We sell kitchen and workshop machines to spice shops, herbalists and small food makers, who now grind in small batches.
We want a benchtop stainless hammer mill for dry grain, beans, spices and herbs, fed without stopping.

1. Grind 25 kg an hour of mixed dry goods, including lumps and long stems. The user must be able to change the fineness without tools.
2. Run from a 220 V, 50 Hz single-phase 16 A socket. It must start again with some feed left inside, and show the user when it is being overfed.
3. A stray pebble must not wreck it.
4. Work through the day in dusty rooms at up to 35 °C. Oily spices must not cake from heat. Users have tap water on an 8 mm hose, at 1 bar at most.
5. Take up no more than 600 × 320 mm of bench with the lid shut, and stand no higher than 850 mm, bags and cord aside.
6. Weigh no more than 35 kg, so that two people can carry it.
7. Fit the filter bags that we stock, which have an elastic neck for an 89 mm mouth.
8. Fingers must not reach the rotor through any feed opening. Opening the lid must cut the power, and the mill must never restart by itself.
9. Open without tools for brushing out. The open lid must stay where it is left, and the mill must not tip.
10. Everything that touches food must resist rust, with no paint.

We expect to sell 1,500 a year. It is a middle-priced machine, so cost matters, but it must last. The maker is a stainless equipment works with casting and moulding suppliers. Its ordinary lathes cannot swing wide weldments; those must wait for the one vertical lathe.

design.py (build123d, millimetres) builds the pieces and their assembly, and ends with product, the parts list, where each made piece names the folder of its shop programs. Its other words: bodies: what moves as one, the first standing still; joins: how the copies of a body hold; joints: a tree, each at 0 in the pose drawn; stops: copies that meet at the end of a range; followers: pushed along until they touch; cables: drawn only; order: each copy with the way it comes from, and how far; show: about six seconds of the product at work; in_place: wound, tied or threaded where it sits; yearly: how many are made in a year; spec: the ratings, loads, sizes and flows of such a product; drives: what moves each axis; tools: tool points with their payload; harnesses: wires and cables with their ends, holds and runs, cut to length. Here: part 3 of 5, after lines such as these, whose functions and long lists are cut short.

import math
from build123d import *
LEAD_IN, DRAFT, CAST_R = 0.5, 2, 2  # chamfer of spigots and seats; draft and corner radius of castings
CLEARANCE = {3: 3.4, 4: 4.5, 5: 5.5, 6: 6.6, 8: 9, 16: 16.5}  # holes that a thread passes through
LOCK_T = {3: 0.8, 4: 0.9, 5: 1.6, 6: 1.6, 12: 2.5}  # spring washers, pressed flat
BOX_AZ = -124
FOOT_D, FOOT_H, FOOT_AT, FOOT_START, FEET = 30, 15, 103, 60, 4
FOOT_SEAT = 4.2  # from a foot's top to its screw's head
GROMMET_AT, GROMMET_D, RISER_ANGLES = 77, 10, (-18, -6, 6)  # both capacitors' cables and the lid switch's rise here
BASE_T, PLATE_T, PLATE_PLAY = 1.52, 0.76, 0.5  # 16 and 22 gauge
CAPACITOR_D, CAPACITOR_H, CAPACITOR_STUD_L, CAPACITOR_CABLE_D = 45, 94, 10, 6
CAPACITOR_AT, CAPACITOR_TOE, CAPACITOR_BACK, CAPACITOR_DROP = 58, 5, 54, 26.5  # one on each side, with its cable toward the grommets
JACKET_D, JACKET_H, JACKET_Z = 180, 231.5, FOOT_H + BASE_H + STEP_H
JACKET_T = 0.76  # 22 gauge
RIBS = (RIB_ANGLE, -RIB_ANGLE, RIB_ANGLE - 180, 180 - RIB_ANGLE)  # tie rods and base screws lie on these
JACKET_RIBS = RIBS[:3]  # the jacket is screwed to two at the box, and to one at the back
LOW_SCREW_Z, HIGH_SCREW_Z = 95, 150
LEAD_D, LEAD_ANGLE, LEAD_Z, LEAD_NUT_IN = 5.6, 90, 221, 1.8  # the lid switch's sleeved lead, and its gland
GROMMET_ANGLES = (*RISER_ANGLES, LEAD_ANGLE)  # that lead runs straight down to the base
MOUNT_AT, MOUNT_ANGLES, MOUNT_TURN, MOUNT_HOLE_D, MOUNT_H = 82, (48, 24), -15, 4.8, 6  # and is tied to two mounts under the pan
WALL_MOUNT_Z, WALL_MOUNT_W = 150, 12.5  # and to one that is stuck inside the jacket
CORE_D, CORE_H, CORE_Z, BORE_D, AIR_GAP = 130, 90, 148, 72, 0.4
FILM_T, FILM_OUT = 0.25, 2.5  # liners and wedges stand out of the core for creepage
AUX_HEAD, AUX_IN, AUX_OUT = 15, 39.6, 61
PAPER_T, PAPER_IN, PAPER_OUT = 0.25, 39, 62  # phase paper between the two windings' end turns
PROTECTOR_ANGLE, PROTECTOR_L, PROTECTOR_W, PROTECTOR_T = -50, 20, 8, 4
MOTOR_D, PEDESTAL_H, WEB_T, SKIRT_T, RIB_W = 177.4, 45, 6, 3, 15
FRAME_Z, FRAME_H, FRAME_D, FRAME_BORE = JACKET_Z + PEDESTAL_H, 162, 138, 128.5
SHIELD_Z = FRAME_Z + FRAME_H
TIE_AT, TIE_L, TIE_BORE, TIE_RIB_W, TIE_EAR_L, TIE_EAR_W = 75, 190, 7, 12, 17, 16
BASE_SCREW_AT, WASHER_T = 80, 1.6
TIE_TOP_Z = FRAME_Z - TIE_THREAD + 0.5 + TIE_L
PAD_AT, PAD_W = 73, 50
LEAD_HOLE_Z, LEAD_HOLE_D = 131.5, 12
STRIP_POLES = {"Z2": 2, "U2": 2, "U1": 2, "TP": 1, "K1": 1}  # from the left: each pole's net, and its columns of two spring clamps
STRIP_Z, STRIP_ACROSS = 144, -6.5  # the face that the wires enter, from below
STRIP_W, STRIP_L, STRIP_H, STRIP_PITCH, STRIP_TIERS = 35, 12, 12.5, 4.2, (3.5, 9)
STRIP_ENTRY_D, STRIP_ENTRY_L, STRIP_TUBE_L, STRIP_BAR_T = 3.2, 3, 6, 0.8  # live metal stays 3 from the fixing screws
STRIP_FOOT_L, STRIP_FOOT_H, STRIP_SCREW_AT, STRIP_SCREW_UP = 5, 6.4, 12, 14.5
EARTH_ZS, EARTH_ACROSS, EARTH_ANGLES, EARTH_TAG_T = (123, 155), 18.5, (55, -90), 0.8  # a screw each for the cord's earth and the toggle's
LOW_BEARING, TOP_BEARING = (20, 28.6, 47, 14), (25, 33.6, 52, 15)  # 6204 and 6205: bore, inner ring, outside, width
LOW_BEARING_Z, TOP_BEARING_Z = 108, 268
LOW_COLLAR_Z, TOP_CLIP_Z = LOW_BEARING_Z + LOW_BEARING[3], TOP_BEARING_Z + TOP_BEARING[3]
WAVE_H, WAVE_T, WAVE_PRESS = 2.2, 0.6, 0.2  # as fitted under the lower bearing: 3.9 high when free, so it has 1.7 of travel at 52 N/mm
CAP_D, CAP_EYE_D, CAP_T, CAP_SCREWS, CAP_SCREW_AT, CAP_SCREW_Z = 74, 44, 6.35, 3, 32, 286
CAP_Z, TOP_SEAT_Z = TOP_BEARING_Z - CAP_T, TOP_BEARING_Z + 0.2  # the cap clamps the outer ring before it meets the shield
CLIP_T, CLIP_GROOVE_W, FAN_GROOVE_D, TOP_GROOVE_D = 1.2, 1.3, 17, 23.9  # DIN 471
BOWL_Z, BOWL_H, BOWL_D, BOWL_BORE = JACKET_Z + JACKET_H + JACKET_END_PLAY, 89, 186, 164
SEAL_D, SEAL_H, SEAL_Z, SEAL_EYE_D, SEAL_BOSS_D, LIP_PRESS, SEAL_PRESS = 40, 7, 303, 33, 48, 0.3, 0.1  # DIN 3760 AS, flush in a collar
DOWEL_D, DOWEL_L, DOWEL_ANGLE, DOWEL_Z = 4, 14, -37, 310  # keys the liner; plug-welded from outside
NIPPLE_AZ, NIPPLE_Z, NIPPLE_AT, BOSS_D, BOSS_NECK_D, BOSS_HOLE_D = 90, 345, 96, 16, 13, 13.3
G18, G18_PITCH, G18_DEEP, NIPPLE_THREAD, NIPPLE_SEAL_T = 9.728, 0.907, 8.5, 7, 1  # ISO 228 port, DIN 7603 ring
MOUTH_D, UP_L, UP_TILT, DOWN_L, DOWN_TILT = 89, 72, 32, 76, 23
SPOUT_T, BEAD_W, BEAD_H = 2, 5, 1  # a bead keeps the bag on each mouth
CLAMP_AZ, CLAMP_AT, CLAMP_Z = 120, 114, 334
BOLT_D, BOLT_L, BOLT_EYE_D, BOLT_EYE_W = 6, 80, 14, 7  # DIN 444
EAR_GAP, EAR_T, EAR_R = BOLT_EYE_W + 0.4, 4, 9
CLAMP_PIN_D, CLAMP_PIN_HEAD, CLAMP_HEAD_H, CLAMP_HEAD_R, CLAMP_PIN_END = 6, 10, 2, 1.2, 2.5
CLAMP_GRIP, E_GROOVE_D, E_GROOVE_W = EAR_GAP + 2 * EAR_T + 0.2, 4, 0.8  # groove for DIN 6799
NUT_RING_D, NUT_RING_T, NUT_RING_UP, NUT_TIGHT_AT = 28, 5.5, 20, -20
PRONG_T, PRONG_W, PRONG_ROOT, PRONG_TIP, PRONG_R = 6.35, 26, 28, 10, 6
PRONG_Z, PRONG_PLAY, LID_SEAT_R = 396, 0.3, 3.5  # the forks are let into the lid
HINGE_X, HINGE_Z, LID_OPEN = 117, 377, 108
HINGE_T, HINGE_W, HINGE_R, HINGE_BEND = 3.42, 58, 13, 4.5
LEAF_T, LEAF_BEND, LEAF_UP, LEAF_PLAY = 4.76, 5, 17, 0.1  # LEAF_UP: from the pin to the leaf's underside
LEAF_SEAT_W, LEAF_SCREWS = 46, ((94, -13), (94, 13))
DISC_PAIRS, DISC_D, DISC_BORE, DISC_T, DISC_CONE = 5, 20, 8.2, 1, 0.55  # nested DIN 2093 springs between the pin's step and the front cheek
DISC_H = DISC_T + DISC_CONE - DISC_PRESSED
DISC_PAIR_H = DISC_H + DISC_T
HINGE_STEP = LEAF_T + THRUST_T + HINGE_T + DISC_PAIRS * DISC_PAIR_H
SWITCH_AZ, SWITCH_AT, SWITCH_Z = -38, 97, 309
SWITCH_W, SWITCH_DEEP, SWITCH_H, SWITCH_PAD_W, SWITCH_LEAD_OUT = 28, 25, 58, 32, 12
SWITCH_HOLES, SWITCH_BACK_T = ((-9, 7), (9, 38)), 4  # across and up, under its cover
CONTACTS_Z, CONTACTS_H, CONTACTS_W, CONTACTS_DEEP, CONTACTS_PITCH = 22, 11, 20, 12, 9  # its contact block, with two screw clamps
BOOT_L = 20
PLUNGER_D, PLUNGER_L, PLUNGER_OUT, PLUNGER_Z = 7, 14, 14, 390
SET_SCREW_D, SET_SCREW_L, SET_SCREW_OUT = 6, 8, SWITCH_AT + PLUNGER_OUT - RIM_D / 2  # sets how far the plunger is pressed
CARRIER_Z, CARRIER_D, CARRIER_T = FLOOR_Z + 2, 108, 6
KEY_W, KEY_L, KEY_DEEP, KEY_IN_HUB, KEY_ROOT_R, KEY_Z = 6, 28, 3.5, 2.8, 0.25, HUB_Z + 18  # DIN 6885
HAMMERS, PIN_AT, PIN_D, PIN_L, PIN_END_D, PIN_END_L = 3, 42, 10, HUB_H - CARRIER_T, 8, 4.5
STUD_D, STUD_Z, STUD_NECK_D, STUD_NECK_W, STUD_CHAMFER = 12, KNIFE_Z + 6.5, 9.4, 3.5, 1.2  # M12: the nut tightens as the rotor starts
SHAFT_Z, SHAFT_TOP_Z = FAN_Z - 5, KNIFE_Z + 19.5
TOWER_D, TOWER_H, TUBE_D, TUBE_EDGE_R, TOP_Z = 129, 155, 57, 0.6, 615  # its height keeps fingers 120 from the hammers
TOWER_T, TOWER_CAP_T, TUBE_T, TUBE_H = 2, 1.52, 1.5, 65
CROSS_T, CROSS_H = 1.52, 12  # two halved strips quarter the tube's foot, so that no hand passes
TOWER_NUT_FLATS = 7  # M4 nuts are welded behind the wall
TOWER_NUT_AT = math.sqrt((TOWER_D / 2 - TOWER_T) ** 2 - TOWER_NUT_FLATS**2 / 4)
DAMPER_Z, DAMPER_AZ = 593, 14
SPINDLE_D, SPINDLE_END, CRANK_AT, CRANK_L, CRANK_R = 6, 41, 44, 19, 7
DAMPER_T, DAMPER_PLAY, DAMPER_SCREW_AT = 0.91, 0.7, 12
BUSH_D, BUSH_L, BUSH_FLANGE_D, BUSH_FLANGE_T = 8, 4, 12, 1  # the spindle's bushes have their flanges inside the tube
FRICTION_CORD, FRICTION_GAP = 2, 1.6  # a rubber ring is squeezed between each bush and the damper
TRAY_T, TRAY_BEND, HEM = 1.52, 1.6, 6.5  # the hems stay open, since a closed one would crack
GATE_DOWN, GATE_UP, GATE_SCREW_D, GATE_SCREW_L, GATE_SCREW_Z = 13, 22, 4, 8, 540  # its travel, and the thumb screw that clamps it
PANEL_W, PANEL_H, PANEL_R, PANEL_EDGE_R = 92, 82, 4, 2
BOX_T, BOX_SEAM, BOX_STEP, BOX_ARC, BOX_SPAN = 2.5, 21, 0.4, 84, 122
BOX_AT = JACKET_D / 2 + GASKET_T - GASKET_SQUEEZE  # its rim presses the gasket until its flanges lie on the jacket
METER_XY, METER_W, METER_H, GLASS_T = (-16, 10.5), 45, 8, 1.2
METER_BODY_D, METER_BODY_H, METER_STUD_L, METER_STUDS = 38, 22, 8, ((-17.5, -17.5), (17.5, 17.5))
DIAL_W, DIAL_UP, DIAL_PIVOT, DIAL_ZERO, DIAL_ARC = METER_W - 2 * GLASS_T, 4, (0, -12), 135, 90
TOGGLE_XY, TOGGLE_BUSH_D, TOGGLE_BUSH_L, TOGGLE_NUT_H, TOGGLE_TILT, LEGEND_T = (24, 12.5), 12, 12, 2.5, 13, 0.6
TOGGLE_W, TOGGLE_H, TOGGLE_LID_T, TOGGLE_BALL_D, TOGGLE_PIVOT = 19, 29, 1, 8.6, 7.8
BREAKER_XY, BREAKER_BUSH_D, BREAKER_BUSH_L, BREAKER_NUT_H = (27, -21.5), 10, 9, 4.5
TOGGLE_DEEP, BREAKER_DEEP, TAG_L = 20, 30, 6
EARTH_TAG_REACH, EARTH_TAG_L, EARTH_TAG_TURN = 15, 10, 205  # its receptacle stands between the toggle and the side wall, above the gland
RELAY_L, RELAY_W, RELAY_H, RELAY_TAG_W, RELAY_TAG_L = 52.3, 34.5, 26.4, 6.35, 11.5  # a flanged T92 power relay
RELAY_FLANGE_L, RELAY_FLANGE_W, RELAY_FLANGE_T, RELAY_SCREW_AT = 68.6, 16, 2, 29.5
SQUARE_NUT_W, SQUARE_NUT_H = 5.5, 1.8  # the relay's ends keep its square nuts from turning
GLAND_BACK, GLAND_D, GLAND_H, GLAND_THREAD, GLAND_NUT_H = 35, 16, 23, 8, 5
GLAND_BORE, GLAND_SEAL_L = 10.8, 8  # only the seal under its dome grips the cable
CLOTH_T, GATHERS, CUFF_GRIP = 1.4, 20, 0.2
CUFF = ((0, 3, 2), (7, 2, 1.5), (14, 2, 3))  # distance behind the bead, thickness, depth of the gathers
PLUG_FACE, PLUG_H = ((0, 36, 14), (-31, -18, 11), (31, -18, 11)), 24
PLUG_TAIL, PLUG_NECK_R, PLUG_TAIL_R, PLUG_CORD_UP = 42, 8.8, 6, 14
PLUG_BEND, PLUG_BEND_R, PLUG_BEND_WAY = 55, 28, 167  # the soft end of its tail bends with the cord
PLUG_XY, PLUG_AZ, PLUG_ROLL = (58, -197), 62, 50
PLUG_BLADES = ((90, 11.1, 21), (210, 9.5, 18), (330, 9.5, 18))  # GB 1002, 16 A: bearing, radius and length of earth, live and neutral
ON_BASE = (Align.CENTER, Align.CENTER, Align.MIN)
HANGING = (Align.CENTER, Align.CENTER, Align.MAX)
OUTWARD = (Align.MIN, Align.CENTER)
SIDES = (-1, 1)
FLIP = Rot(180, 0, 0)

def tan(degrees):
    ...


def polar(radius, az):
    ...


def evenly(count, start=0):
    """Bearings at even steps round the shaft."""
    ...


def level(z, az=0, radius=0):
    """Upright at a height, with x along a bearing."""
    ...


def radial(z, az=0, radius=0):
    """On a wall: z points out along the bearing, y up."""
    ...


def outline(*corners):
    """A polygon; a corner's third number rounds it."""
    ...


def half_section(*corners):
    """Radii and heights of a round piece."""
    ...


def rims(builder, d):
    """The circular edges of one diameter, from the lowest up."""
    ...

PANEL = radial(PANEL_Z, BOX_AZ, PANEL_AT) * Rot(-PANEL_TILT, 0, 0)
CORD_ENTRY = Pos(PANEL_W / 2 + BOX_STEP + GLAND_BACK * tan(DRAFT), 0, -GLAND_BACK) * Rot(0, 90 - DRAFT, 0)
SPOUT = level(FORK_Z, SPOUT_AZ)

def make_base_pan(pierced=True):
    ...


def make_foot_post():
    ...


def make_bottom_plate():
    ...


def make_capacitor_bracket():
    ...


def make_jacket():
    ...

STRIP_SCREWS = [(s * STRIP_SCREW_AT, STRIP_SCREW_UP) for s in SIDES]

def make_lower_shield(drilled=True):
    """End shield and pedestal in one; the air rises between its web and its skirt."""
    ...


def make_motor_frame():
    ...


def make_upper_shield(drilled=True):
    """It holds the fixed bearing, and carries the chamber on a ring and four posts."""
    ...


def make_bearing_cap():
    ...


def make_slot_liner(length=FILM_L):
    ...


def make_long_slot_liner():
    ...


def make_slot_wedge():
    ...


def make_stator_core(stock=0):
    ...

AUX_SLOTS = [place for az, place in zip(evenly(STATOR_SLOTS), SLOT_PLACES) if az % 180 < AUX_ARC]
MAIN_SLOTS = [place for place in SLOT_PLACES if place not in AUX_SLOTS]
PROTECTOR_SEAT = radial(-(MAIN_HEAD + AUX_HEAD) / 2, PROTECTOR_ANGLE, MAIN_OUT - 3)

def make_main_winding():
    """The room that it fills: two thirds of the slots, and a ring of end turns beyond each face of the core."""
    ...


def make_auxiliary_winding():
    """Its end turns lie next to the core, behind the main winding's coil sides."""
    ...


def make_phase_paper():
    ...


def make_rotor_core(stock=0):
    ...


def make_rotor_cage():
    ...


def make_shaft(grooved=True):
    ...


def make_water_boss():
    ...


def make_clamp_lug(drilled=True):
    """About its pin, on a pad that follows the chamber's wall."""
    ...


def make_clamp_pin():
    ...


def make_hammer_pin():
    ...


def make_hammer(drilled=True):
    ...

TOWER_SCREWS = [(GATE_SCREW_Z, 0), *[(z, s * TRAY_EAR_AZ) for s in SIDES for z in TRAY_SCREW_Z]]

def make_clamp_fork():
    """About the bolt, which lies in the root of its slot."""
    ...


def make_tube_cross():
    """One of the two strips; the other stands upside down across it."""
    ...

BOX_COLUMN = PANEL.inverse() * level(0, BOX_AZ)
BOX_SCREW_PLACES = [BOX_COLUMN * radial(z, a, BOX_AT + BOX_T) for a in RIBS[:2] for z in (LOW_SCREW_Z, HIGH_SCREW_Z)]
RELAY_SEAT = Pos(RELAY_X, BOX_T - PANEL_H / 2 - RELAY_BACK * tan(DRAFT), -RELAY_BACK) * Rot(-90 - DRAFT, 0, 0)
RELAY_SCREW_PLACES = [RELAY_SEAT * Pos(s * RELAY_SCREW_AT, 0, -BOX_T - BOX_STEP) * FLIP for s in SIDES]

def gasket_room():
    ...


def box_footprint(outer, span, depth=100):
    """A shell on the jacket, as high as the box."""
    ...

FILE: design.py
def make_control_box(drilled=True):
    """A drafted shell that is cut to the jacket's curve."""
    depth, flanges, rebate = 100, box_footprint(BOX_AT + BOX_T, BOX_SPAN), gasket_room()
    with BuildPart() as box:
        for z, grown in ((0, 0), (BOX_SEAM - 2 * BOX_STEP, 0), (BOX_SEAM, BOX_STEP), (depth, BOX_STEP)):
            with BuildSketch(Plane.XY.offset(-z)):
                more = grown + z * tan(DRAFT)
                RectangleRounded(PANEL_W + 2 * more, PANEL_H + 2 * more, PANEL_R + more)
        loft(ruled=True)
        fillet(box.edges().group_by(Axis.Z)[-1], PANEL_EDGE_R)
        add(flanges)
        for z in (BOX_T, depth):
            with BuildSketch(Plane.XY.offset(-z)):
                more = z * tan(DRAFT) - BOX_T
                RectangleRounded(PANEL_W + 2 * more, PANEL_H + 2 * more, PANEL_R + more)
        loft(ruled=True, mode=Mode.SUBTRACT)
        fillet(box.edges().filter_by(Plane.XY).filter_by_position(Axis.Z, -BOX_T - 0.1, 0.1 - BOX_T), 1)
        with Locations(BOX_COLUMN * Rot(0, 0, 180)):
            Cylinder(JACKET_D / 2, BOWL_Z, align=ON_BASE, mode=Mode.SUBTRACT)
        add(rebate, mode=Mode.SUBTRACT)
        if drilled:
            with Locations(*BOX_SCREW_PLACES):
                Hole(CLEARANCE[5] / 2, 2 * BOX_T)
            with Locations(*RELAY_SCREW_PLACES):
                Hole(CLEARANCE[3] / 2, 2 * BOX_T)
            with Locations(CORD_ENTRY):
                Hole(CLEARANCE[GLAND_D] / 2, 2 * BOX_T)
        with BuildSketch():
            with Locations(METER_XY):
                Circle(METER_BODY_D / 2 + 0.3)
                with Locations(*METER_STUDS):
                    Circle(CLEARANCE[3] / 2)
            with Locations(TOGGLE_XY):
                Circle(TOGGLE_BUSH_D / 2 + 0.1)
            with Locations(BREAKER_XY):
                Circle(BREAKER_BUSH_D / 2 + 0.1)
        extrude(amount=-BOX_T, mode=Mode.SUBTRACT)
    return box.part


# ======== bought: fasteners, bearings and seals

SCREW_HEADS = {  # diameter and height
    "pan": {3: (5.6, 2.4), 4: (8, 3.1), 5: (9.5, 3.7)},  # ISO 7045, cross recess
    "cap": {2.5: (4.5, 2.5), 4: (7, 4), 5: (8.5, 5)},  # ISO 4762
    "button": {6: (10.5, 3.3)}}  # ISO 7380


def make_screw(kind, d, length):
    head_d, head_h = SCREW_HEADS[kind][d]
    edge = {"cap": 0.1 * d, "pan": 0.55 * head_h, "button": 0.85 * head_h}[kind]
    shank = [(0, -length), (0.38 * d, -length), (d / 2, 0.12 * d - length), (d / 2, 0)]
    with BuildPart() as screw:
        revolve(half_section(*shank, (head_d / 2, 0), (head_d / 2, head_h, edge), (0, head_h)), Axis.Z)
        with BuildSketch(Plane.XY.offset(head_h)):
            if kind == "pan":
                Rectangle(d, 0.22 * d)
                Rectangle(0.22 * d, d)
            else:
                RegularPolygon((0.41 if kind == "cap" else 0.32) * d, 6, major_radius=False)
        extrude(amount=-0.55 * head_h, mode=Mode.SUBTRACT)
    return screw.part


def make_countersunk_screw(d, length):
    with BuildPart() as screw:  # ISO 10642
        revolve(half_section((0, -length), (0.4 * d, -length), (d / 2, 0.1 * d - length), (d / 2, -0.62 * d), (1.12 * d, 0), (0, 0)), Axis.Z)
        with BuildSketch():
            RegularPolygon(0.31 * d, 6, major_radius=False)
        extrude(amount=-0.44 * d, mode=Mode.SUBTRACT)
    return screw.part


def make_set_screw():
    with BuildPart() as screw:  # ISO 4026
        Cylinder(SET_SCREW_D / 2, SET_SCREW_L, align=HANGING)
        chamfer(rims(screw, SET_SCREW_D)[0], 0.6)
        with BuildSketch():
            RegularPolygon(SET_SCREW_D / 4, 6, major_radius=False)
        extrude(amount=-SET_SCREW_L / 2, mode=Mode.SUBTRACT)
    return screw.part


def make_tie_rod():
    with BuildPart() as rod:  # M6
        Cylinder(3, TIE_L, align=HANGING)
        chamfer(rod.edges().filter_by(GeomType.CIRCLE), 0.6)
    return rod.part


def knurl(d, height, count):
    with PolarLocations(d / 2, count):
        Box(0.7, 0.7, height + 2, rotation=(0, 0, 45), mode=Mode.SUBTRACT)


def make_thumb_screw(head_d=16, head_h=3.5):
    with BuildPart() as screw:
        with Locations((0, 0, head_h / 2)):
            Cylinder(head_d / 2, head_h)
            knurl(head_d, head_h, 24)
        Cylinder(GATE_SCREW_D / 2, GATE_SCREW_L, align=HANGING)
    return screw.part


def make_nut(d, flats, height):
    with BuildPart() as nut:
        with BuildSketch():
            RegularPolygon(flats / 2, 6, major_radius=False)
            Circle(d / 2, mode=Mode.SUBTRACT)
        extrude(amount=height)
    return nut.part


def make_square_nut():
    with BuildPart() as nut:  # DIN 562 M3
        Box(SQUARE_NUT_W, SQUARE_NUT_W, SQUARE_NUT_H, align=ON_BASE)
        Hole(3 / 2)
    return nut.part


def make_dome_nut(flats=18, hexagon_h=9.6, dome_d=17.1, height=24, thread_l=14.4):
    r, dome = STUD_D / 2, dome_d / 2
    with BuildPart() as nut:  # DIN 1587
        add(make_nut(STUD_D, flats, hexagon_h))
        revolve(half_section((r, hexagon_h), (dome, hexagon_h), (dome, height, dome - 0.35), (0, height), (0, thread_l), (r, thread_l)), Axis.Z)
    return nut.part


def make_ring(bore, outside, height):
    """A washer, or one ring of a ball bearing."""
    with BuildPart() as ring:
        with BuildSketch():
            Circle(outside / 2)
            Circle(bore / 2, mode=Mode.SUBTRACT)
        extrude(amount=height)
    return ring.part


def make_spring_washer(size, outside, play=0.1):
    """Pressed flat, as under a tight nut."""
    bore, height = size + play, LOCK_T[size]
    with BuildPart() as washer:
        add(make_ring(bore, outside, height))
        with Locations(Pos(outside / 2, 0, height / 2) * Rot(30, 0, 0)):
            Box(outside, 0.4, 4 * height, mode=Mode.SUBTRACT)
    return washer.part


def make_disc_spring():
    """As fitted."""
    r, bore = DISC_D / 2, DISC_BORE / 2
    with BuildPart() as disc:  # DIN 2093
        revolve(half_section((r, 0), (r, DISC_T), (bore, DISC_H), (bore, DISC_H - DISC_T)), Axis.Z)
    return disc.part


def make_damper_bush(oversize=0.08):
    with BuildPart() as bush:
        Cylinder(BUSH_FLANGE_D / 2, BUSH_FLANGE_T, align=HANGING)
        Cylinder((BUSH_D + oversize) / 2, BUSH_L - BUSH_FLANGE_T, align=ON_BASE)
        chamfer(rims(bush, BUSH_D + oversize)[-1], 0.3)
        Hole(SPINDLE_D / 2 + 0.02)
    return bush.part


def make_o_ring(bore, cord):
    with BuildPart() as ring:
        Torus((bore + cord) / 2, cord / 2)
    return ring.part


def make_dowel():
    with BuildPart() as dowel:  # ISO 2338
        Cylinder(DOWEL_D / 2, DOWEL_L, align=ON_BASE)
        chamfer(rims(dowel, DOWEL_D), 0.4)
    return dowel.part


def make_key():
    with BuildPart() as key:  # DIN 6885 A
        with BuildSketch():
            SlotOverall(KEY_L, KEY_W)
        extrude(amount=KEY_W)
        chamfer(key.faces().filter_by(Plane.XY).edges(), 0.3)
    return key.part


def make_circlip(groove, width, lug, gap):
    inner, across = groove / 2, gap / 2 + 2
    with BuildPart() as ring:  # DIN 471
        with BuildSketch():
            with Locations((0, 0.2 * width)):
                Circle(inner + 0.8 * width)
            with Locations((-across, -0.6 * inner), (across, -0.6 * inner)):
                Rectangle(4, inner + lug, align=(Align.CENTER, Align.MAX))
            Circle(inner + lug, mode=Mode.INTERSECT)
            Circle(inner, mode=Mode.SUBTRACT)
            Rectangle(gap, inner + 2 * lug, align=(Align.CENTER, Align.MAX), mode=Mode.SUBTRACT)
            with Locations((0, -math.sqrt((inner + lug - 2) ** 2 - across**2))), GridLocations(2 * across, 0, 2, 1):
                Circle(1, mode=Mode.SUBTRACT)
        extrude(amount=CLIP_T)
    return ring.part


def make_e_clip(outside=9, mouth=3.3, thick=0.7):
    with BuildPart() as clip:  # DIN 6799
        with BuildSketch():
            Circle(outside / 2)
            Circle(E_GROOVE_D / 2, mode=Mode.SUBTRACT)
            Rectangle(outside, mouth, align=OUTWARD, mode=Mode.SUBTRACT)
        extrude(amount=thick)
    return clip.part


def make_wave_washer(bore=39.2, outside=46.6, waves=3):
    lift = (WAVE_H + WAVE_PRESS - WAVE_T) / 2
    edges = [Edge.make_spline([(*polar(d / 2, az), lift + lift * math.cos(math.radians(waves * az))) for az in evenly(12 * waves)], periodic=True)
             for d in (bore, outside)]
    with BuildPart() as washer:
        extrude(Face.make_surface_from_curves(*edges), amount=WAVE_T, dir=(0, 0, 1))
    return washer.part


def make_shaft_seal():
    r, case = TOP_BEARING[0] / 2, SEAL_D / 2 + SEAL_PRESS
    shell = [(case - 0.5, 0), (case, 0.7), (case, SEAL_H - 0.7), (case - 0.5, SEAL_H), (case - 1.8, SEAL_H), (case - 2.1, SEAL_H - 0.4), (case - 2.1, 2)]
    lip = [(2.1, 2), (1.8, 2.9), (2.1, 3.9), (2.9, 4.6), (2.1, 5.3), (2.5, 5.6), (2.5, 6.2), (2.1, 6.6), (1.6, 6.6), (-LIP_PRESS, 5), (1.4, 2)]
    dust_lip = [(1.5, 1.3), (0, 0.7), (0, 0.3), (1.5, 0)]
    with BuildPart() as seal:  # DIN 3760 AS; its closed back faces the powder, and the room between its lips is packed with food grease
        revolve(half_section(*shell, *[(r + out, z) for out, z in lip + dust_lip]), Axis.Z)
    return seal.part


def make_foot_washer():
    with BuildPart() as washer:
        add(level(-FOOT_SEAT) * make_ring(5.3, 12.6, 1))
    return washer.part


def make_foot(sole_d=25, recess_d=11):
    washer = make_foot_washer()
    with BuildPart() as foot:
        Cone(sole_d / 2, FOOT_D / 2, FOOT_H, align=HANGING)
        fillet(rims(foot, sole_d), 1.5)
        with Locations(level(-FOOT_H) * FLIP):
            CounterBoreHole(2.65, recess_d / 2, FOOT_H - FOOT_SEAT)  # M5
        add(washer, mode=Mode.SUBTRACT)  # moulded in
    return foot.part


def make_grommet(bore=6, head_d=14, barb_d=12):
    r, head, barb = GROMMET_D / 2, head_d / 2, barb_d / 2
    with BuildPart() as grommet:
        revolve(half_section((bore / 2, 2), (head, 2, 0.8), (head, 0), (r, 0), (r, -BASE_T),
                             (barb, -BASE_T), (barb, -BASE_T - 0.5), (r - 0.5, -BASE_T - 3), (bore / 2, -BASE_T - 3)), Axis.Z)
    return grommet.part


def make_lead_bush(bore=10, head_d=15, head_h=1.2, barb_d=14, barb_h=1.2):
    neck = PAD_AT - FRAME_BORE / 2 + 0.3
    with BuildPart() as bush:
        Cylinder(head_d / 2, head_h, align=ON_BASE)
        fillet(rims(bush, head_d)[-1], head_h / 2)
        Cylinder(LEAD_HOLE_D / 2 + 0.1, neck, align=HANGING)
        with Locations((0, 0, -neck)):
            Cone(LEAD_HOLE_D / 2 - 0.5, barb_d / 2, barb_h, align=HANGING)
        Hole(bore / 2)
    return bush.part


def tie_saddle(width=9, length=8, slot=(3.4, 1.6), slot_down=2.2):
    """A bridge for one cable tie; the cable runs along y."""
    with BuildPart() as saddle:
        Box(width, length, MOUNT_H, align=ON_BASE)
        fillet(saddle.edges().group_by(Axis.Z)[-1], 0.8)
        with Locations((0, 0, MOUNT_H - slot_down)):
            Box(width, *slot, mode=Mode.SUBTRACT)
    return saddle.part


def make_tie_mount(barb_d=6, barb_h=3.5, split=1.4):
    r, saddle = MOUNT_HOLE_D / 2, tie_saddle()
    with BuildPart() as mount:
        add(saddle)
        revolve(half_section((0, 0), (r, 0), (r, -BASE_T), (barb_d / 2, -BASE_T), (r / 2, -BASE_T - barb_h), (0, -BASE_T - barb_h)), Axis.Z)
        Box(barb_d, split, BASE_T + barb_h, align=HANGING, mode=Mode.SUBTRACT)
    return mount.part


def make_wall_mount(pad_t=1.2):
    saddle, r = tie_saddle(), JACKET_D / 2 - JACKET_T
    with BuildPart() as mount:
        add(saddle)
        Box(WALL_MOUNT_W, WALL_MOUNT_W, pad_t, align=ON_BASE)
        with Locations(Pos(0, 0, r) * Rot(90, 0, 0)):  # its foam tape takes the jacket's curve
            Cylinder(r, WALL_MOUNT_W, mode=Mode.INTERSECT)
    return mount.part


def make_swing_bolt():
    with BuildPart() as bolt:  # DIN 444
        Cylinder(BOLT_D / 2, BOLT_L, align=ON_BASE)
        chamfer(rims(bolt, BOLT_D)[-1], 0.6)
        with Locations(Plane.XZ):
            Cylinder(BOLT_EYE_D / 2, BOLT_EYE_W)
            Hole(CLAMP_PIN_D / 2)
    return bolt.part

def make_ring_nut(foot_d=15, neck_d=12, height=10.5):
    with BuildPart() as nut:
        with Locations(Pos(0, 0, NUT_RING_UP) * Plane.YZ.location):
            Torus((NUT_RING_D - NUT_RING_T) / 2, NUT_RING_T / 2)
        Cone(foot_d / 2, neck_d / 2, height, align=ON_BASE)
        Hole(BOLT_D / 2, NUT_RING_UP)
    return nut.part


def make_nipple(flats=14, hexagon_h=5, nut_d=14, nut_h=8, bore=5):
    nut_up = hexagon_h + 3
    with BuildPart() as nipple:  # G1/8, with a knurled nut that clamps the hose
        revolve(half_section((0, -NIPPLE_THREAD), (G18 / 2, -NIPPLE_THREAD), (G18 / 2, hexagon_h), (5.5, hexagon_h), (5.5, nut_up),
                             (nut_d / 2, nut_up), (nut_d / 2, nut_up + nut_h), (5.5, 17.5), (4, 17.5), (4, 21), (3.3, 22), (0, 22)), Axis.Z)
        add(make_nut(bore, flats, hexagon_h))
        Hole(bore / 2)
        with Locations((0, 0, nut_up + nut_h / 2)):
            knurl(nut_d, nut_h, 16)
    return nipple.part


# ======== bought: electrics

SWITCH_COVER = ((5, 0), (SWITCH_DEEP, 0), (SWITCH_DEEP, SWITCH_H - 1), (SWITCH_DEEP - 3, SWITCH_H - 1), (5, 36, 10))  # the cover's flank
SWITCH_SCREWS = ((-10, 5), (10, 5), (0, SWITCH_H - 5))
METER_TAGS = {"in": (-5, 0), "out": (5, 0)}
TOGGLE_TAGS = {"in": (5.25, 0), "run": (-5.25, 9.5), "start": (-5.25, -9.5)}  # both poles are fed from one tag
BREAKER_TAGS = {"in": (-7, 0), "out": (7, 0)}
RELAY_TAGS = {"L in": (19, -7), "L out": (6, -7), "A1": (-19, -7), "N in": (19, 7), "N out": (6, 7), "A2": (-19, 7)}  # A1 and A2 are the coil's
STRIP_NETS = [net for net, columns in STRIP_POLES.items() for _ in range(columns)]
STRIP_COLUMNS = {pole: [(k - (len(STRIP_NETS) - 1) / 2) * STRIP_PITCH for k, net in enumerate(STRIP_NETS) if net == pole] for pole in STRIP_POLES}
STRIP_CLAMPS = {pole: [(x, 0, z) for x in columns for z in STRIP_TIERS] for pole, columns in STRIP_COLUMNS.items()}
STRIP_ENTRIES = [Pos(*p) * Rot(90, 0, 0) for clamps in STRIP_CLAMPS.values() for p in clamps]


def make_switch_body():
    """Its back lies on x = 0."""
    with BuildPart() as body:
        Box(SWITCH_DEEP - 3, SWITCH_W, SWITCH_H, align=(Align.MIN, Align.CENTER, Align.MIN))
        extrude(Plane.XZ * outline(*SWITCH_COVER), SWITCH_W, both=True, mode=Mode.SUBTRACT)
        with Locations(Plane.YZ.offset(SWITCH_DEEP)), Locations(*SWITCH_HOLES):
            CounterBoreHole(2.15, 3.75, SWITCH_DEEP - SWITCH_BACK_T)  # M4
    return body.part


def make_switch_contacts(entry_d=3.2, screw_d=5):
    back = SWITCH_COVER[0][0]
    with BuildPart() as block:
        with Locations((back, 0, CONTACTS_Z)):
            Box(CONTACTS_DEEP, CONTACTS_W, CONTACTS_H, align=(Align.MIN, Align.CENTER, Align.MIN))
        with Locations(Pos(SWITCH_LEAD_OUT, 0, CONTACTS_Z) * FLIP), GridLocations(0, CONTACTS_PITCH, 1, 2):
            Hole(entry_d / 2, CONTACTS_H - 3)
        with Locations(radial(CONTACTS_Z + CONTACTS_H / 2, 0, back + CONTACTS_DEEP)), GridLocations(CONTACTS_PITCH, 0, 2, 1):
            slotted_head(screw_d)
    return block.part


def make_switch_cover(room_h=41, label=(22, 34), label_up=27):
    w, shoulder, crown = SWITCH_W / 2 + 1, SWITCH_H - 8, SWITCH_H - 1
    with BuildPart() as cover:
        extrude(Plane.YZ * outline((-w, 0, 2), (w, 0, 2), (w, shoulder, 4), (6, crown, 4), (-6, crown, 4), (-w, shoulder, 4)), SWITCH_DEEP)
        fillet(cover.faces().sort_by(Axis.X)[-1].edges(), 1.5)
        extrude(Plane.XZ * outline(*SWITCH_COVER), SWITCH_W, both=True, mode=Mode.INTERSECT)
        with Locations((0, 0, 2.5)):
            Box(SWITCH_DEEP - 5, SWITCH_W - 2, room_h, align=(Align.MIN, Align.CENTER, Align.MIN), mode=Mode.SUBTRACT)
        with Locations((SWITCH_LEAD_OUT, 0, 0)):
            Hole(LEAD_D / 2, 3)
        with Locations(Plane.YZ.offset(SWITCH_DEEP)):
            with Locations(*SWITCH_SCREWS):
                Hole(2.6, 2.5)
            with Locations((0, label_up)):
                Box(*label, 0.8, mode=Mode.SUBTRACT)
    return cover.part


def make_switch_cover_screws():
    with BuildPart() as screws:
        with Locations(Plane.YZ.offset(SWITCH_DEEP - 0.5)), Locations(*SWITCH_SCREWS):
            Cylinder(2.4, 2, align=HANGING)
            Box(3, 0.7, 2, mode=Mode.SUBTRACT)
            Box(0.7, 3, 2, mode=Mode.SUBTRACT)
    return screws.part


def make_switch_head(height=18):
    with BuildPart() as head:
        for z, deep, wide in ((0, 22, 26), (height / 2, 20, 22), (height, 17, 18)):
            with BuildSketch(Plane(Pos(PLUNGER_OUT, 0, SWITCH_H + z))):
                RectangleRounded(deep, wide, 4)
        loft(ruled=True)
        with Locations((PLUNGER_OUT, 0, SWITCH_H + height)):
            Hole(PLUNGER_D / 2 + 0.05, PLUNGER_L - 2)
    return head.part


def make_switch_boot(length=BOOT_L):
    folds = [(10, 0), (10, -3), (7, -4), (8.5, -7), (6, -9), (7.5, -12), (5, -14), (6, -17), (5.5, -length)]
    with BuildPart() as boot:
        revolve(half_section((LEAD_D / 2, 0), *folds, (LEAD_D / 2, -length)), Axis.Z)
    return boot.part


def make_switch_plunger():
    with BuildPart() as plunger:
        Cylinder(PLUNGER_D / 2, PLUNGER_L, align=HANGING)
        fillet(rims(plunger, PLUNGER_D)[-1], 2)
    return plunger.part


def make_gland(cable, flats=19, collar_h=1, body_h=4.5, nut_up=6.5, nut_h=8):
    r, collar, dome, bore, seal = GLAND_D / 2, flats / 2 - 0.1, flats / 2 - 0.4, GLAND_BORE / 2, GLAND_H - GLAND_SEAL_L
    with BuildPart() as gland:  # M16 x 1.5, its dome nut tightened on the cable
        revolve(half_section((bore, -GLAND_THREAD), (r, -GLAND_THREAD), (r, 0), (collar, 0), (collar, collar_h), (r, collar_h),
                             (r, nut_up), (dome, nut_up), (dome, GLAND_H, 4), (cable / 2, GLAND_H), (cable / 2, seal), (bore, seal)), Axis.Z)
        for z, height in ((collar_h, body_h), (nut_up, nut_h)):
            with Locations((0, 0, z)):
                add(make_nut(GLAND_D - 4, flats, height))
    return gland.part


def slotted_head(d, height=0.8):
    Cylinder(d / 2, height, align=ON_BASE)
    Box(d, 0.2 * d, height, align=ON_BASE, mode=Mode.SUBTRACT)


def make_meter_case(ticks=16, scale_at=22, movement_d=16, screws_apart=26):
    window = level(-1) * make_ring(movement_d / 2, movement_d, 1)  # in the dial, round the movement
    with BuildPart() as case:
        Box(DIAL_W, DIAL_W, DIAL_UP, align=ON_BASE)
        with Locations((*DIAL_PIVOT, DIAL_UP)):
            Hole(1, 3)
            add(window, mode=Mode.SUBTRACT)
            with GridLocations(screws_apart, 0, 2, 1):
                slotted_head(3.5)
        Cylinder(METER_BODY_D / 2, METER_BODY_H, align=HANGING)
        with Locations(*METER_STUDS):
            Cylinder(1.5, METER_STUD_L, align=HANGING)  # M3
        with BuildSketch(Plane.XY.offset(DIAL_UP)):  # the scale, 0 to 15 A
            for k in range(ticks):
                with Locations(Pos(*DIAL_PIVOT) * level(0, DIAL_ZERO - k * DIAL_ARC / (ticks - 1), scale_at)):
                    Rectangle(2.5 if k % 5 else 4.5, 0.5, align=OUTWARD)
        extrude(amount=-0.3, mode=Mode.SUBTRACT)
    return case.part


def make_meter_pointer(length=24, hub_d=8):
    with BuildPart() as pointer:
        with BuildSketch():
            Circle(hub_d / 2)
            Rectangle(length, 0.7, align=OUTWARD)
        extrude(amount=1)
        Cylinder(1, 3, align=HANGING)
    return pointer.part


def make_meter_glass(zero_screw_at=17):
    with BuildPart() as glass:
        with BuildSketch():
            RectangleRounded(METER_W, METER_W, 1.5)
        extrude(amount=METER_H)
        Box(DIAL_W, DIAL_W, METER_H - GLASS_T, align=ON_BASE, mode=Mode.SUBTRACT)
        with Locations((0, -zero_screw_at, METER_H)):
            slotted_head(5)
    return glass.part


def make_tags(places, z, width=4.8, length=TAG_L):
    """Push-on tags to IEC 61210, 0.8 thick, on a switch, meter or relay."""
    with BuildPart() as tags:
        with Locations(*[(*p, z) for p in places.values()]):
            Box(0.8, width, length, align=HANGING)
    return tags.part


def make_toggle_case():
    with BuildPart() as case:
        with Locations((0, 0, -TOGGLE_LID_T)):
            Box(TOGGLE_W, TOGGLE_H, TOGGLE_DEEP - TOGGLE_LID_T, align=HANGING)
        chamfer(case.edges().group_by(Axis.Z)[0], 1)
        add(make_tags(TOGGLE_TAGS, -TOGGLE_DEEP))
    return case.part


def make_toggle_bush():
    with BuildPart() as bush:  # M12 x 1
        Cylinder(TOGGLE_BUSH_D / 2, TOGGLE_BUSH_L, align=ON_BASE)
        chamfer(rims(bush, TOGGLE_BUSH_D)[-1], 0.8)
        with Locations((0, 0, TOGGLE_BUSH_L)):
            Hole(TOGGLE_BALL_D / 2 + 0.05, TOGGLE_BUSH_L - 3)
        Box(TOGGLE_W, TOGGLE_H, TOGGLE_LID_T, align=HANGING)
    return bush.part


def make_toggle_lever(length=18.7, neck_d=4, tip_d=6):
    with BuildPart() as lever:
        Sphere(TOGGLE_BALL_D / 2)
        Cone(neck_d / 2, tip_d / 2 - 0.1, length, align=ON_BASE)
        with Locations((0, 0, length)):
            Sphere(tip_d / 2)
    return lever.part


def make_toggle_earth_tag(d=17):
    """It lies on the bush behind the panel; its push-on tag is bent back beside the case."""
    t, reach, tip = EARTH_TAG_T, EARTH_TAG_REACH, -EARTH_TAG_L
    with BuildPart() as tag:
        Cylinder(d / 2, t, align=HANGING)
        extrude(Plane.XZ * outline((0, 0), (-reach, 0, 2 * t), (-reach, tip), (t - reach, tip), (t - reach, -t, t), (0, -t)), 2.4, both=True)
        Hole(TOGGLE_BUSH_D / 2 + 0.1)
    return tag.part


def make_toggle_plate(d=22, width=15, height=35):
    with BuildPart() as plate:
        with BuildSketch():
            Circle(d / 2)
            RectangleRounded(width, height, 2)
            Circle(TOGGLE_BUSH_D / 2 + 0.1, mode=Mode.SUBTRACT)
        extrude(amount=LEGEND_T)
    return plate.part


def make_breaker(width=24, height=15, button_d=6, button_out=12):
    with BuildPart() as breaker:
        Box(width, height, BREAKER_DEEP, align=HANGING)
        Cylinder(BREAKER_BUSH_D / 2, BREAKER_BUSH_L, align=ON_BASE)  # M10 x 1
        Cylinder(button_d / 2, button_out, align=ON_BASE)
    return breaker.part


def make_breaker_nut(d=18):
    with BuildPart() as nut:
        revolve(half_section((0, 0), (d / 2, 0), (d / 2, 2), (d / 2 - 1.5, BREAKER_NUT_H), (0, BREAKER_NUT_H)), Axis.Z)
        Hole(BREAKER_BUSH_D / 2)
    return nut.part


def make_relay():
    with BuildPart() as relay:
        Box(RELAY_L, RELAY_W, RELAY_H, align=ON_BASE)
        with BuildSketch():
            RectangleRounded(RELAY_FLANGE_L, RELAY_FLANGE_W, 3)
            with GridLocations(2 * RELAY_SCREW_AT, 0, 2, 1):
                Circle(CLEARANCE[3] / 2, mode=Mode.SUBTRACT)
        extrude(amount=RELAY_FLANGE_T)
    return relay.part


def strip_bars(lap=2):
    """One current bar joins the clamps of each pole."""
    with BuildSketch(Plane.XZ.offset(-STRIP_ENTRY_L - STRIP_TUBE_L)) as bars:
        for columns in STRIP_COLUMNS.values():
            with Locations(((columns[0] + columns[-1]) / 2, sum(STRIP_TIERS) / 2)):
                Rectangle(columns[-1] - columns[0] + lap, STRIP_TIERS[1] - STRIP_TIERS[0] + lap)
    return bars.sketch


def make_strip_housing(button=(2.6, 3.4, 1.5)):
    """The wires enter its face y = 0; each clamp has a release button in front."""
    bars = strip_bars()
    with BuildPart() as housing:
        Box(STRIP_W, STRIP_L, STRIP_H, align=(Align.CENTER, Align.MIN, Align.MIN))
        Box(STRIP_W, STRIP_L + STRIP_FOOT_L, STRIP_FOOT_H, align=(Align.CENTER, Align.MIN, Align.MIN))
        with Locations(*STRIP_ENTRIES):
            Hole(STRIP_ENTRY_D / 2, STRIP_ENTRY_L + STRIP_TUBE_L)
        extrude(bars, STRIP_BAR_T, mode=Mode.SUBTRACT)
        with Locations((0, STRIP_L / 2, STRIP_H)), GridLocations(STRIP_PITCH, STRIP_L / 2, len(STRIP_NETS), len(STRIP_TIERS)):
            Box(*button, align=HANGING, mode=Mode.SUBTRACT)
        with Locations(*STRIP_SCREWS):
            Hole(1.35)  # M2.5
    return housing.part


def make_strip_tubes(bore=2.4):
    bars = strip_bars()
    with BuildPart() as tubes:
        with Locations(*STRIP_ENTRIES), Locations((0, 0, -STRIP_ENTRY_L)):
            Cylinder(STRIP_ENTRY_D / 2, STRIP_TUBE_L, align=HANGING)
            Hole(bore / 2, STRIP_TUBE_L)
        extrude(bars, STRIP_BAR_T)
    return tubes.part


def make_protector():
    with BuildPart() as case:
        Box(PROTECTOR_L, PROTECTOR_W, PROTECTOR_T, align=ON_BASE)
        fillet(case.edges().filter_by(Axis.X), 1.2)
    return case.part


def make_capacitor():
    with BuildPart() as case:
        Cylinder(CAPACITOR_D / 2, CAPACITOR_H, align=ON_BASE)
        fillet(rims(case, CAPACITOR_D), 1)
        Cylinder(4, CAPACITOR_STUD_L, align=HANGING)  # M8
        chamfer(case.edges().sort_by(Axis.Z)[0], 0.8)
    return case.part


PLUG_KNEE = Pos(0, -PLUG_TAIL, PLUG_CORD_UP) * Rot(0, PLUG_BEND_WAY, 0)
PLUG_TIP = PLUG_KNEE * Pos(0, 0, PLUG_BEND_R) * Rot(-PLUG_BEND, 0, 0) * Pos(0, 0, -PLUG_BEND_R)


def make_plug():
    """Angled: its face lies on z = 0, and its tail leaves along -y."""
    with BuildPart() as plug:
        extrude(outline(*PLUG_FACE), PLUG_H, taper=4)
        fillet(plug.edges().group_by(Axis.Z)[-1], 5)
        with Locations(Pos(0, 0, PLUG_CORD_UP) * Rot(90, 0, 0)):
            Cone(PLUG_NECK_R, PLUG_TAIL_R, PLUG_TAIL, align=ON_BASE)
        with BuildSketch(Plane(PLUG_KNEE * Rot(90, 0, 0))):
            Circle(PLUG_TAIL_R)
        revolve(axis=Axis((0, 0, PLUG_BEND_R), (-1, 0, 0)).located(PLUG_KNEE), revolution_arc=PLUG_BEND)
    return plug.part


def make_plug_contacts(width=8, thick=1.8):
    with BuildPart() as contacts:
        for az, radius, length in PLUG_BLADES:
            with Locations(level(0, az, radius)):
                Box(width, thick, length, rotation=(0, 0, 0 if az == 90 else 90), align=HANGING)
        chamfer(contacts.edges().filter_by(lambda e: e.length < 2 and e.center().Z < -1), 1.5)
    return contacts.part


# ======== bought: sewn filter bags

def cloth(sections, wall, steps=60):
    """One side of the cloth, and the rims at its two ends."""
    rings = []
    for k, (place, thick, wide, folds, gathers) in enumerate(sections):
        rings.append([])
        for step in range(steps + 1):
            a = step * math.tau / steps
            hanging = (0.65 * math.sin(7 * a + 0.15 * k) + 0.35 * math.sin(11 * a - 0.2 * k)) * math.sin(a) ** 2
            out = folds * hanging + gathers * (1 + math.cos(12 * a)) / 2
            rings[-1].append((place * Pos((thick + out - wall) * math.sin(a), -(wide + out * thick / wide - wall) * math.cos(a))).position)
    cut_corners = [[p + (q - p) * t for p, q in zip(a, b)] for a, b in zip(rings, rings[1:]) for t in (0.25, 0.75)]
    side = Face.make_surface_from_array_of_points([rings[0], *cut_corners, rings[-1]], tol=0.25, min_deg=3)
    return side, [Wire([e]) for e in side.edges().filter_by(lambda e: e.is_closed).sort_by_distance(rings[0][0])]


def make_bag(mouth, length, rows, sewn_shut=False):
    """A sleeve that hangs from a gathered cuff on one of the spout's mouths; it is built about that mouth."""
    home, r = (SPOUT * mouth).inverse(), MOUTH_D / 2 + 2 * CLOTH_T
    sections = [(Pos(0, 0, length - BEAD_W), r, r, 0, 2), (Pos(0, 0, length + 5), r + 2, r + 2, 0, 4)]
    for x, y, z, az, tilt, thick, wide, folds in rows:
        sections.append((home * Pos(x, y, z) * Rot(0, 0, az + 90) * Rot(0, tilt, 0), thick, wide, folds, 0))
    outside, outer_rims = cloth(sections, 0)
    inside, inner_rims = cloth(sections[:-2] if sewn_shut else sections, CLOTH_T)
    end = [Face(outer_rims[1]), Face(inner_rims[1])] if sewn_shut else [Face(outer_rims[1], [inner_rims[1]])]
    with BuildPart() as bag:
        add(Solid(Shell([outside, inside, Face(outer_rims[0], [inner_rims[0]]), *end])))
    return bag.part


def make_cuff():
    """The gathered elastic hem of a bag's neck, behind the bead."""
    with BuildPart() as cuff:
        for k, (back, out, deep) in enumerate(CUFF):
            with BuildSketch(Plane.XY.offset(-back)):
                with BuildLine():
                    Spline(*[polar(MOUTH_D / 2 + out + deep * (step % 2), az + 2 * math.sin(step + k))
                             for step, az in enumerate(evenly(2 * GATHERS))], periodic=True)
                make_face()
        loft()
        Hole(MOUTH_D / 2 - CUFF_GRIP)
    return cuff.part


# ======== places

FOOT_PLACES = [level(FOOT_H, az, FOOT_AT) for az in evenly(FEET, BOX_AZ + FOOT_START)]
BRACKETS = [level(JACKET_Z - BASE_T, BOX_AZ - 90 + s * CAPACITOR_TOE, s * CAPACITOR_AT) * Pos(0, -CAPACITOR_BACK) * FLIP for s in (1, -1)]
CAPACITORS = [place * Pos(0, -BASE_T, CAPACITOR_DROP) * Rot(90, 0, 0) for place in BRACKETS]  # run, start
BASE_SCREW_PLACES = [level(JACKET_Z - BASE_T, BOX_AZ + a, BASE_SCREW_AT) * FLIP for a in RIBS]
TIE_PLACES = [level(SHIELD_Z + WEB_T, BOX_AZ + a, TIE_AT) for a in RIBS]
CAP_SCREW_PLACES = [level(CAP_SCREW_Z, az, CAP_SCREW_AT) for az in evenly(CAP_SCREWS, BOX_AZ)]
GROMMETS = [level(JACKET_Z, BOX_AZ + a, GROMMET_AT) for a in GROMMET_ANGLES]
MOUNTS = [level(JACKET_Z - BASE_T, BOX_AZ + a, MOUNT_AT) * Rot(0, 0, MOUNT_TURN) * FLIP for a in MOUNT_ANGLES]
WALL_MOUNT = radial(WALL_MOUNT_Z, BOX_AZ + LEAD_ANGLE, JACKET_D / 2 - JACKET_T) * FLIP
LEAD_BUSH = radial(LEAD_HOLE_Z, BOX_AZ, PAD_AT)
STRIP = radial(STRIP_Z, BOX_AZ, PAD_AT) * Pos(STRIP_ACROSS, 0)
EARTHS = [radial(z, BOX_AZ, PAD_AT) * Pos(EARTH_ACROSS, 0) * Rot(0, 0, turn) for z, turn in zip(EARTH_ZS, EARTH_ANGLES)]  # x along each ring terminal
LEAD_ENTRY = radial(LEAD_Z, BOX_AZ + LEAD_ANGLE, JACKET_D / 2)
STATOR = level(CORE_Z, BOX_AZ)
PROTECTOR = STATOR * PROTECTOR_SEAT
NIPPLES = [radial(NIPPLE_Z, s * NIPPLE_AZ, NIPPLE_AT) for s in SIDES]
CLAMPS = [level(CLAMP_Z, s * CLAMP_AZ, CLAMP_AT) for s in SIDES]
CLAMP_PINS = [place * Rot(-90, 0, 0) * level(EAR_GAP / 2 + EAR_T) for place in CLAMPS]
NUT_UP = PRONG_Z + PRONG_T - CLAMP_Z
HAMMER_PLACES = [level(CARRIER_Z + CARRIER_T, az, PIN_AT) for az in evenly(HAMMERS)]
HINGE = Pos(HINGE_X, 0, HINGE_Z)
HINGE_END = HINGE * Pos(0, -HINGE_W / 2) * Rot(90, 0, 0)
DISC_PLACES = [HINGE_END * level((k + 0.5) * DISC_PAIR_H - HINGE_STEP) * Rot(180 * (k + 1), 0, 0) * level((s * DISC_T - DISC_H) / 2)
               for k in range(DISC_PAIRS) for s in SIDES]  # the pairs are in series
LEAF_SCREW_PLACES = [Pos(*p, HINGE_Z + LEAF_UP + LEAF_T) for p in LEAF_SCREWS]
SWITCH = level(SWITCH_Z, SWITCH_AZ, SWITCH_AT)
PLUNGER = level(PLUNGER_Z, SWITCH_AZ, SWITCH_AT + PLUNGER_OUT)
CROSS_PLACES = [level(TOP_Z - TUBE_H, DAMPER_AZ), level(TOP_Z - TUBE_H + CROSS_H, DAMPER_AZ + 90) * FLIP]
DAMPER = level(DAMPER_Z, DAMPER_AZ)
DAMPER_SCREW_PLACES = [DAMPER * Pos(s * DAMPER_SCREW_AT, 0, SPINDLE_D / 2 + DAMPER_T) for s in SIDES]
TOWER_NUTS = [radial(z, az, TOWER_NUT_AT) * FLIP * Rot(0, 0, 90) for z, az in TOWER_SCREWS]
TRAY_SCREW_PLACES = [radial(z, az, TOWER_D / 2 + TRAY_T) for z, az in TOWER_SCREWS[1:]]
METER = PANEL * Pos(*METER_XY)
TOGGLE_HOLE = PANEL * Pos(*TOGGLE_XY)
TOGGLE = TOGGLE_HOLE * level(-BOX_T - EARTH_TAG_T)
EARTH_TAG = TOGGLE_HOLE * level(-BOX_T, EARTH_TAG_TURN)
BREAKER = PANEL * Pos(*BREAKER_XY) * level(-BOX_T, 90)
RELAY = PANEL * RELAY_SEAT
CORD_GLAND = PANEL * CORD_ENTRY
PLUG = Pos(*PLUG_XY, PLUG_TAIL_R) * Rot(0, 0, PLUG_AZ) * Rot(0, PLUG_ROLL, 0) * PLUG_TIP.inverse()

if __name__ == "__main__":
    post, foot, foot_washer, foot_screw = make_foot_post(), make_foot(), make_foot_washer(), make_screw("pan", 5, 16)
    base_screw, jacket_screw, box_screw = make_screw("button", 6, 16), make_screw("pan", 5, 10), make_screw("pan", 5, 14)
    tie_rod, tie_nut, tie_washer = make_tie_rod(), make_nut(6, 10, 5.2), make_ring(6.4, 12, WASHER_T)
    m3_lock, m4_lock, m5_lock, m6_lock = [make_spring_washer(*size) for size in ((3, 6.2), (4, 7.6), (5, 8.8), (6, 11.8))]
    slot_liner, long_slot_liner, slot_wedge, phase_paper = make_slot_liner(), make_long_slot_liner(), make_slot_wedge(), make_phase_paper()
    grommet, tie_mount, bracket, capacitor_nut = make_grommet(), make_tie_mount(), make_capacitor_bracket(), make_nut(8, 13, 4)
    cap_screw, strip_screw, bowl_screw = make_screw("cap", 5, 25), make_screw("cap", 2.5, 12), make_countersunk_screw(8, 20)
    water_boss, nipple, nipple_seal, cuff = make_water_boss(), make_nipple(), make_ring(10.2, 13.5, NIPPLE_SEAL_T), make_cuff()
    lug, clamp_pin, e_clip = make_clamp_lug(), make_clamp_pin(), make_e_clip()
    swing_bolt, ring_nut, clamp_fork = make_swing_bolt(), make_ring_nut(), make_clamp_fork()
    hammer, hammer_pin, disc_spring, tube_cross = make_hammer(), make_hammer_pin(), make_disc_spring(), make_tube_cross()
    leaf_screw, tray_screw, tower_nut = make_screw("cap", 5, 12), make_screw("pan", 4, 8), make_nut(4, TOWER_NUT_FLATS, 3.2)
    damper_bush, damper_screw, friction_ring = make_damper_bush(), make_screw("pan", 3, 6), make_o_ring(SPINDLE_D, FRICTION_CORD)
    switch_screw, relay_screw, earth_screw = make_screw("cap", 4, 8), make_screw("pan", 3, 8), make_screw("pan", 4, 8)
    meter_nut, relay_nut, gland_nut = make_nut(3, 5.5, 2.4), make_square_nut(), make_nut(GLAND_D, 22, GLAND_NUT_H)
    assembly = Compound(children=[
        level(FOOT_H, BOX_AZ) * make_base_pan(),  # Base pan-1
        *[p * level(PLATE_T) * post for p in FOOT_PLACES],  # Foot post
        level(FOOT_H, BOX_AZ) * make_bottom_plate(),  # Bottom plate-1
        *[p * foot for p in FOOT_PLACES],  # Foot
        *[p * foot_washer for p in FOOT_PLACES],  # Foot washer
        *[p * level(-FOOT_SEAT) * FLIP * foot_screw for p in FOOT_PLACES],  # Foot screw
        *[p * m6_lock for p in BASE_SCREW_PLACES],  # Base lock washer
        *[p * level(LOCK_T[6]) * base_screw for p in BASE_SCREW_PLACES],  # Base screw
        *[p * grommet for p in GROMMETS],  # Grommet
        *[p * tie_mount for p in MOUNTS],  # Tie mount
        *[p * bracket for p in BRACKETS],  # Capacitor bracket
        CAPACITORS[0] * make_capacitor(),  # Capacitor-1
        CAPACITORS[1] * make_capacitor(),  # Start capacitor-1
        *[p * level(-BASE_T) * FLIP * capacitor_nut for p in CAPACITORS],  # Capacitor nut
        level(JACKET_Z, BOX_AZ) * make_jacket(),  # Jacket-1
        *[radial(z, BOX_AZ + JACKET_RIBS[2], JACKET_D / 2) * jacket_screw for z in (LOW_SCREW_Z, HIGH_SCREW_Z)],  # Jacket screw
        LEAD_ENTRY * make_gland(LEAD_D),  # Lead gland-1
        LEAD_ENTRY * level(-LEAD_NUT_IN) * FLIP * gland_nut,  # Gland nut-1
        WALL_MOUNT * make_wall_mount(),  # Wall mount-1

        level(JACKET_Z, BOX_AZ) * make_lower_shield(),  # Lower shield-1
        level(FRAME_Z, BOX_AZ) * make_motor_frame(),  # Motor frame-1
        level(SHIELD_Z, BOX_AZ) * make_upper_shield(),  # Upper shield-1
        *[level(TIE_TOP_Z, BOX_AZ + a, TIE_AT) * tie_rod for a in RIBS],  # Tie rod
        *[p * tie_washer for p in TIE_PLACES],  # Tie washer
        *[p * level(WASHER_T) * m6_lock for p in TIE_PLACES],  # Tie lock washer
        *[p * level(WASHER_T + LOCK_T[6]) * tie_nut for p in TIE_PLACES],  # Tie nut
        STATOR * make_stator_core(),  # Stator core-1
        *[STATOR * p * level(-FILM_OUT) * slot_liner for p in AUX_SLOTS],  # Slot liner
        *[STATOR * p * level(-AUX_HEAD - PAPER_T) * long_slot_liner for p in MAIN_SLOTS],  # Long slot liner
        *[STATOR * p * level(-FILM_OUT) * slot_wedge for p in AUX_SLOTS + MAIN_SLOTS],  # Slot wedge
        *[STATOR * level(z) * phase_paper for z in (-AUX_HEAD - PAPER_T, CORE_H + AUX_HEAD)],  # Phase paper
        STATOR * make_main_winding(),  # Main winding-1
        STATOR * make_auxiliary_winding(),  # Auxiliary winding-1
        PROTECTOR * make_protector(),  # Thermal protector-1
        level(SHAFT_Z) * make_shaft(),  # Shaft-1
        level(CORE_Z) * make_rotor_core(),  # Rotor core-1
        level(CORE_Z) * make_rotor_cage(),  # Rotor cage-1
        level(LOW_BEARING_Z) * make_ring(*LOW_BEARING[:2], LOW_BEARING[3]),  # Lower bearing inner-1
        level(LOW_BEARING_Z) * make_ring(*LOW_BEARING[1:]),  # Lower bearing outer-1
        level(LOW_BEARING_Z - WAVE_H) * make_wave_washer(),  # Wave washer-1
        level(TOP_BEARING_Z) * make_ring(*TOP_BEARING[:2], TOP_BEARING[3]),  # Upper bearing inner-1
        level(TOP_BEARING_Z) * make_ring(*TOP_BEARING[1:]),  # Upper bearing outer-1
        level(TOP_CLIP_Z) * make_circlip(TOP_GROOVE_D, 3, 4.4, 4.2),  # Bearing circlip-1
        level(CAP_Z, BOX_AZ) * make_bearing_cap(),  # Bearing cap-1
        *[p * m5_lock for p in CAP_SCREW_PLACES],  # Cap lock washer
        *[p * level(LOCK_T[5]) * cap_screw for p in CAP_SCREW_PLACES],  # Cap screw
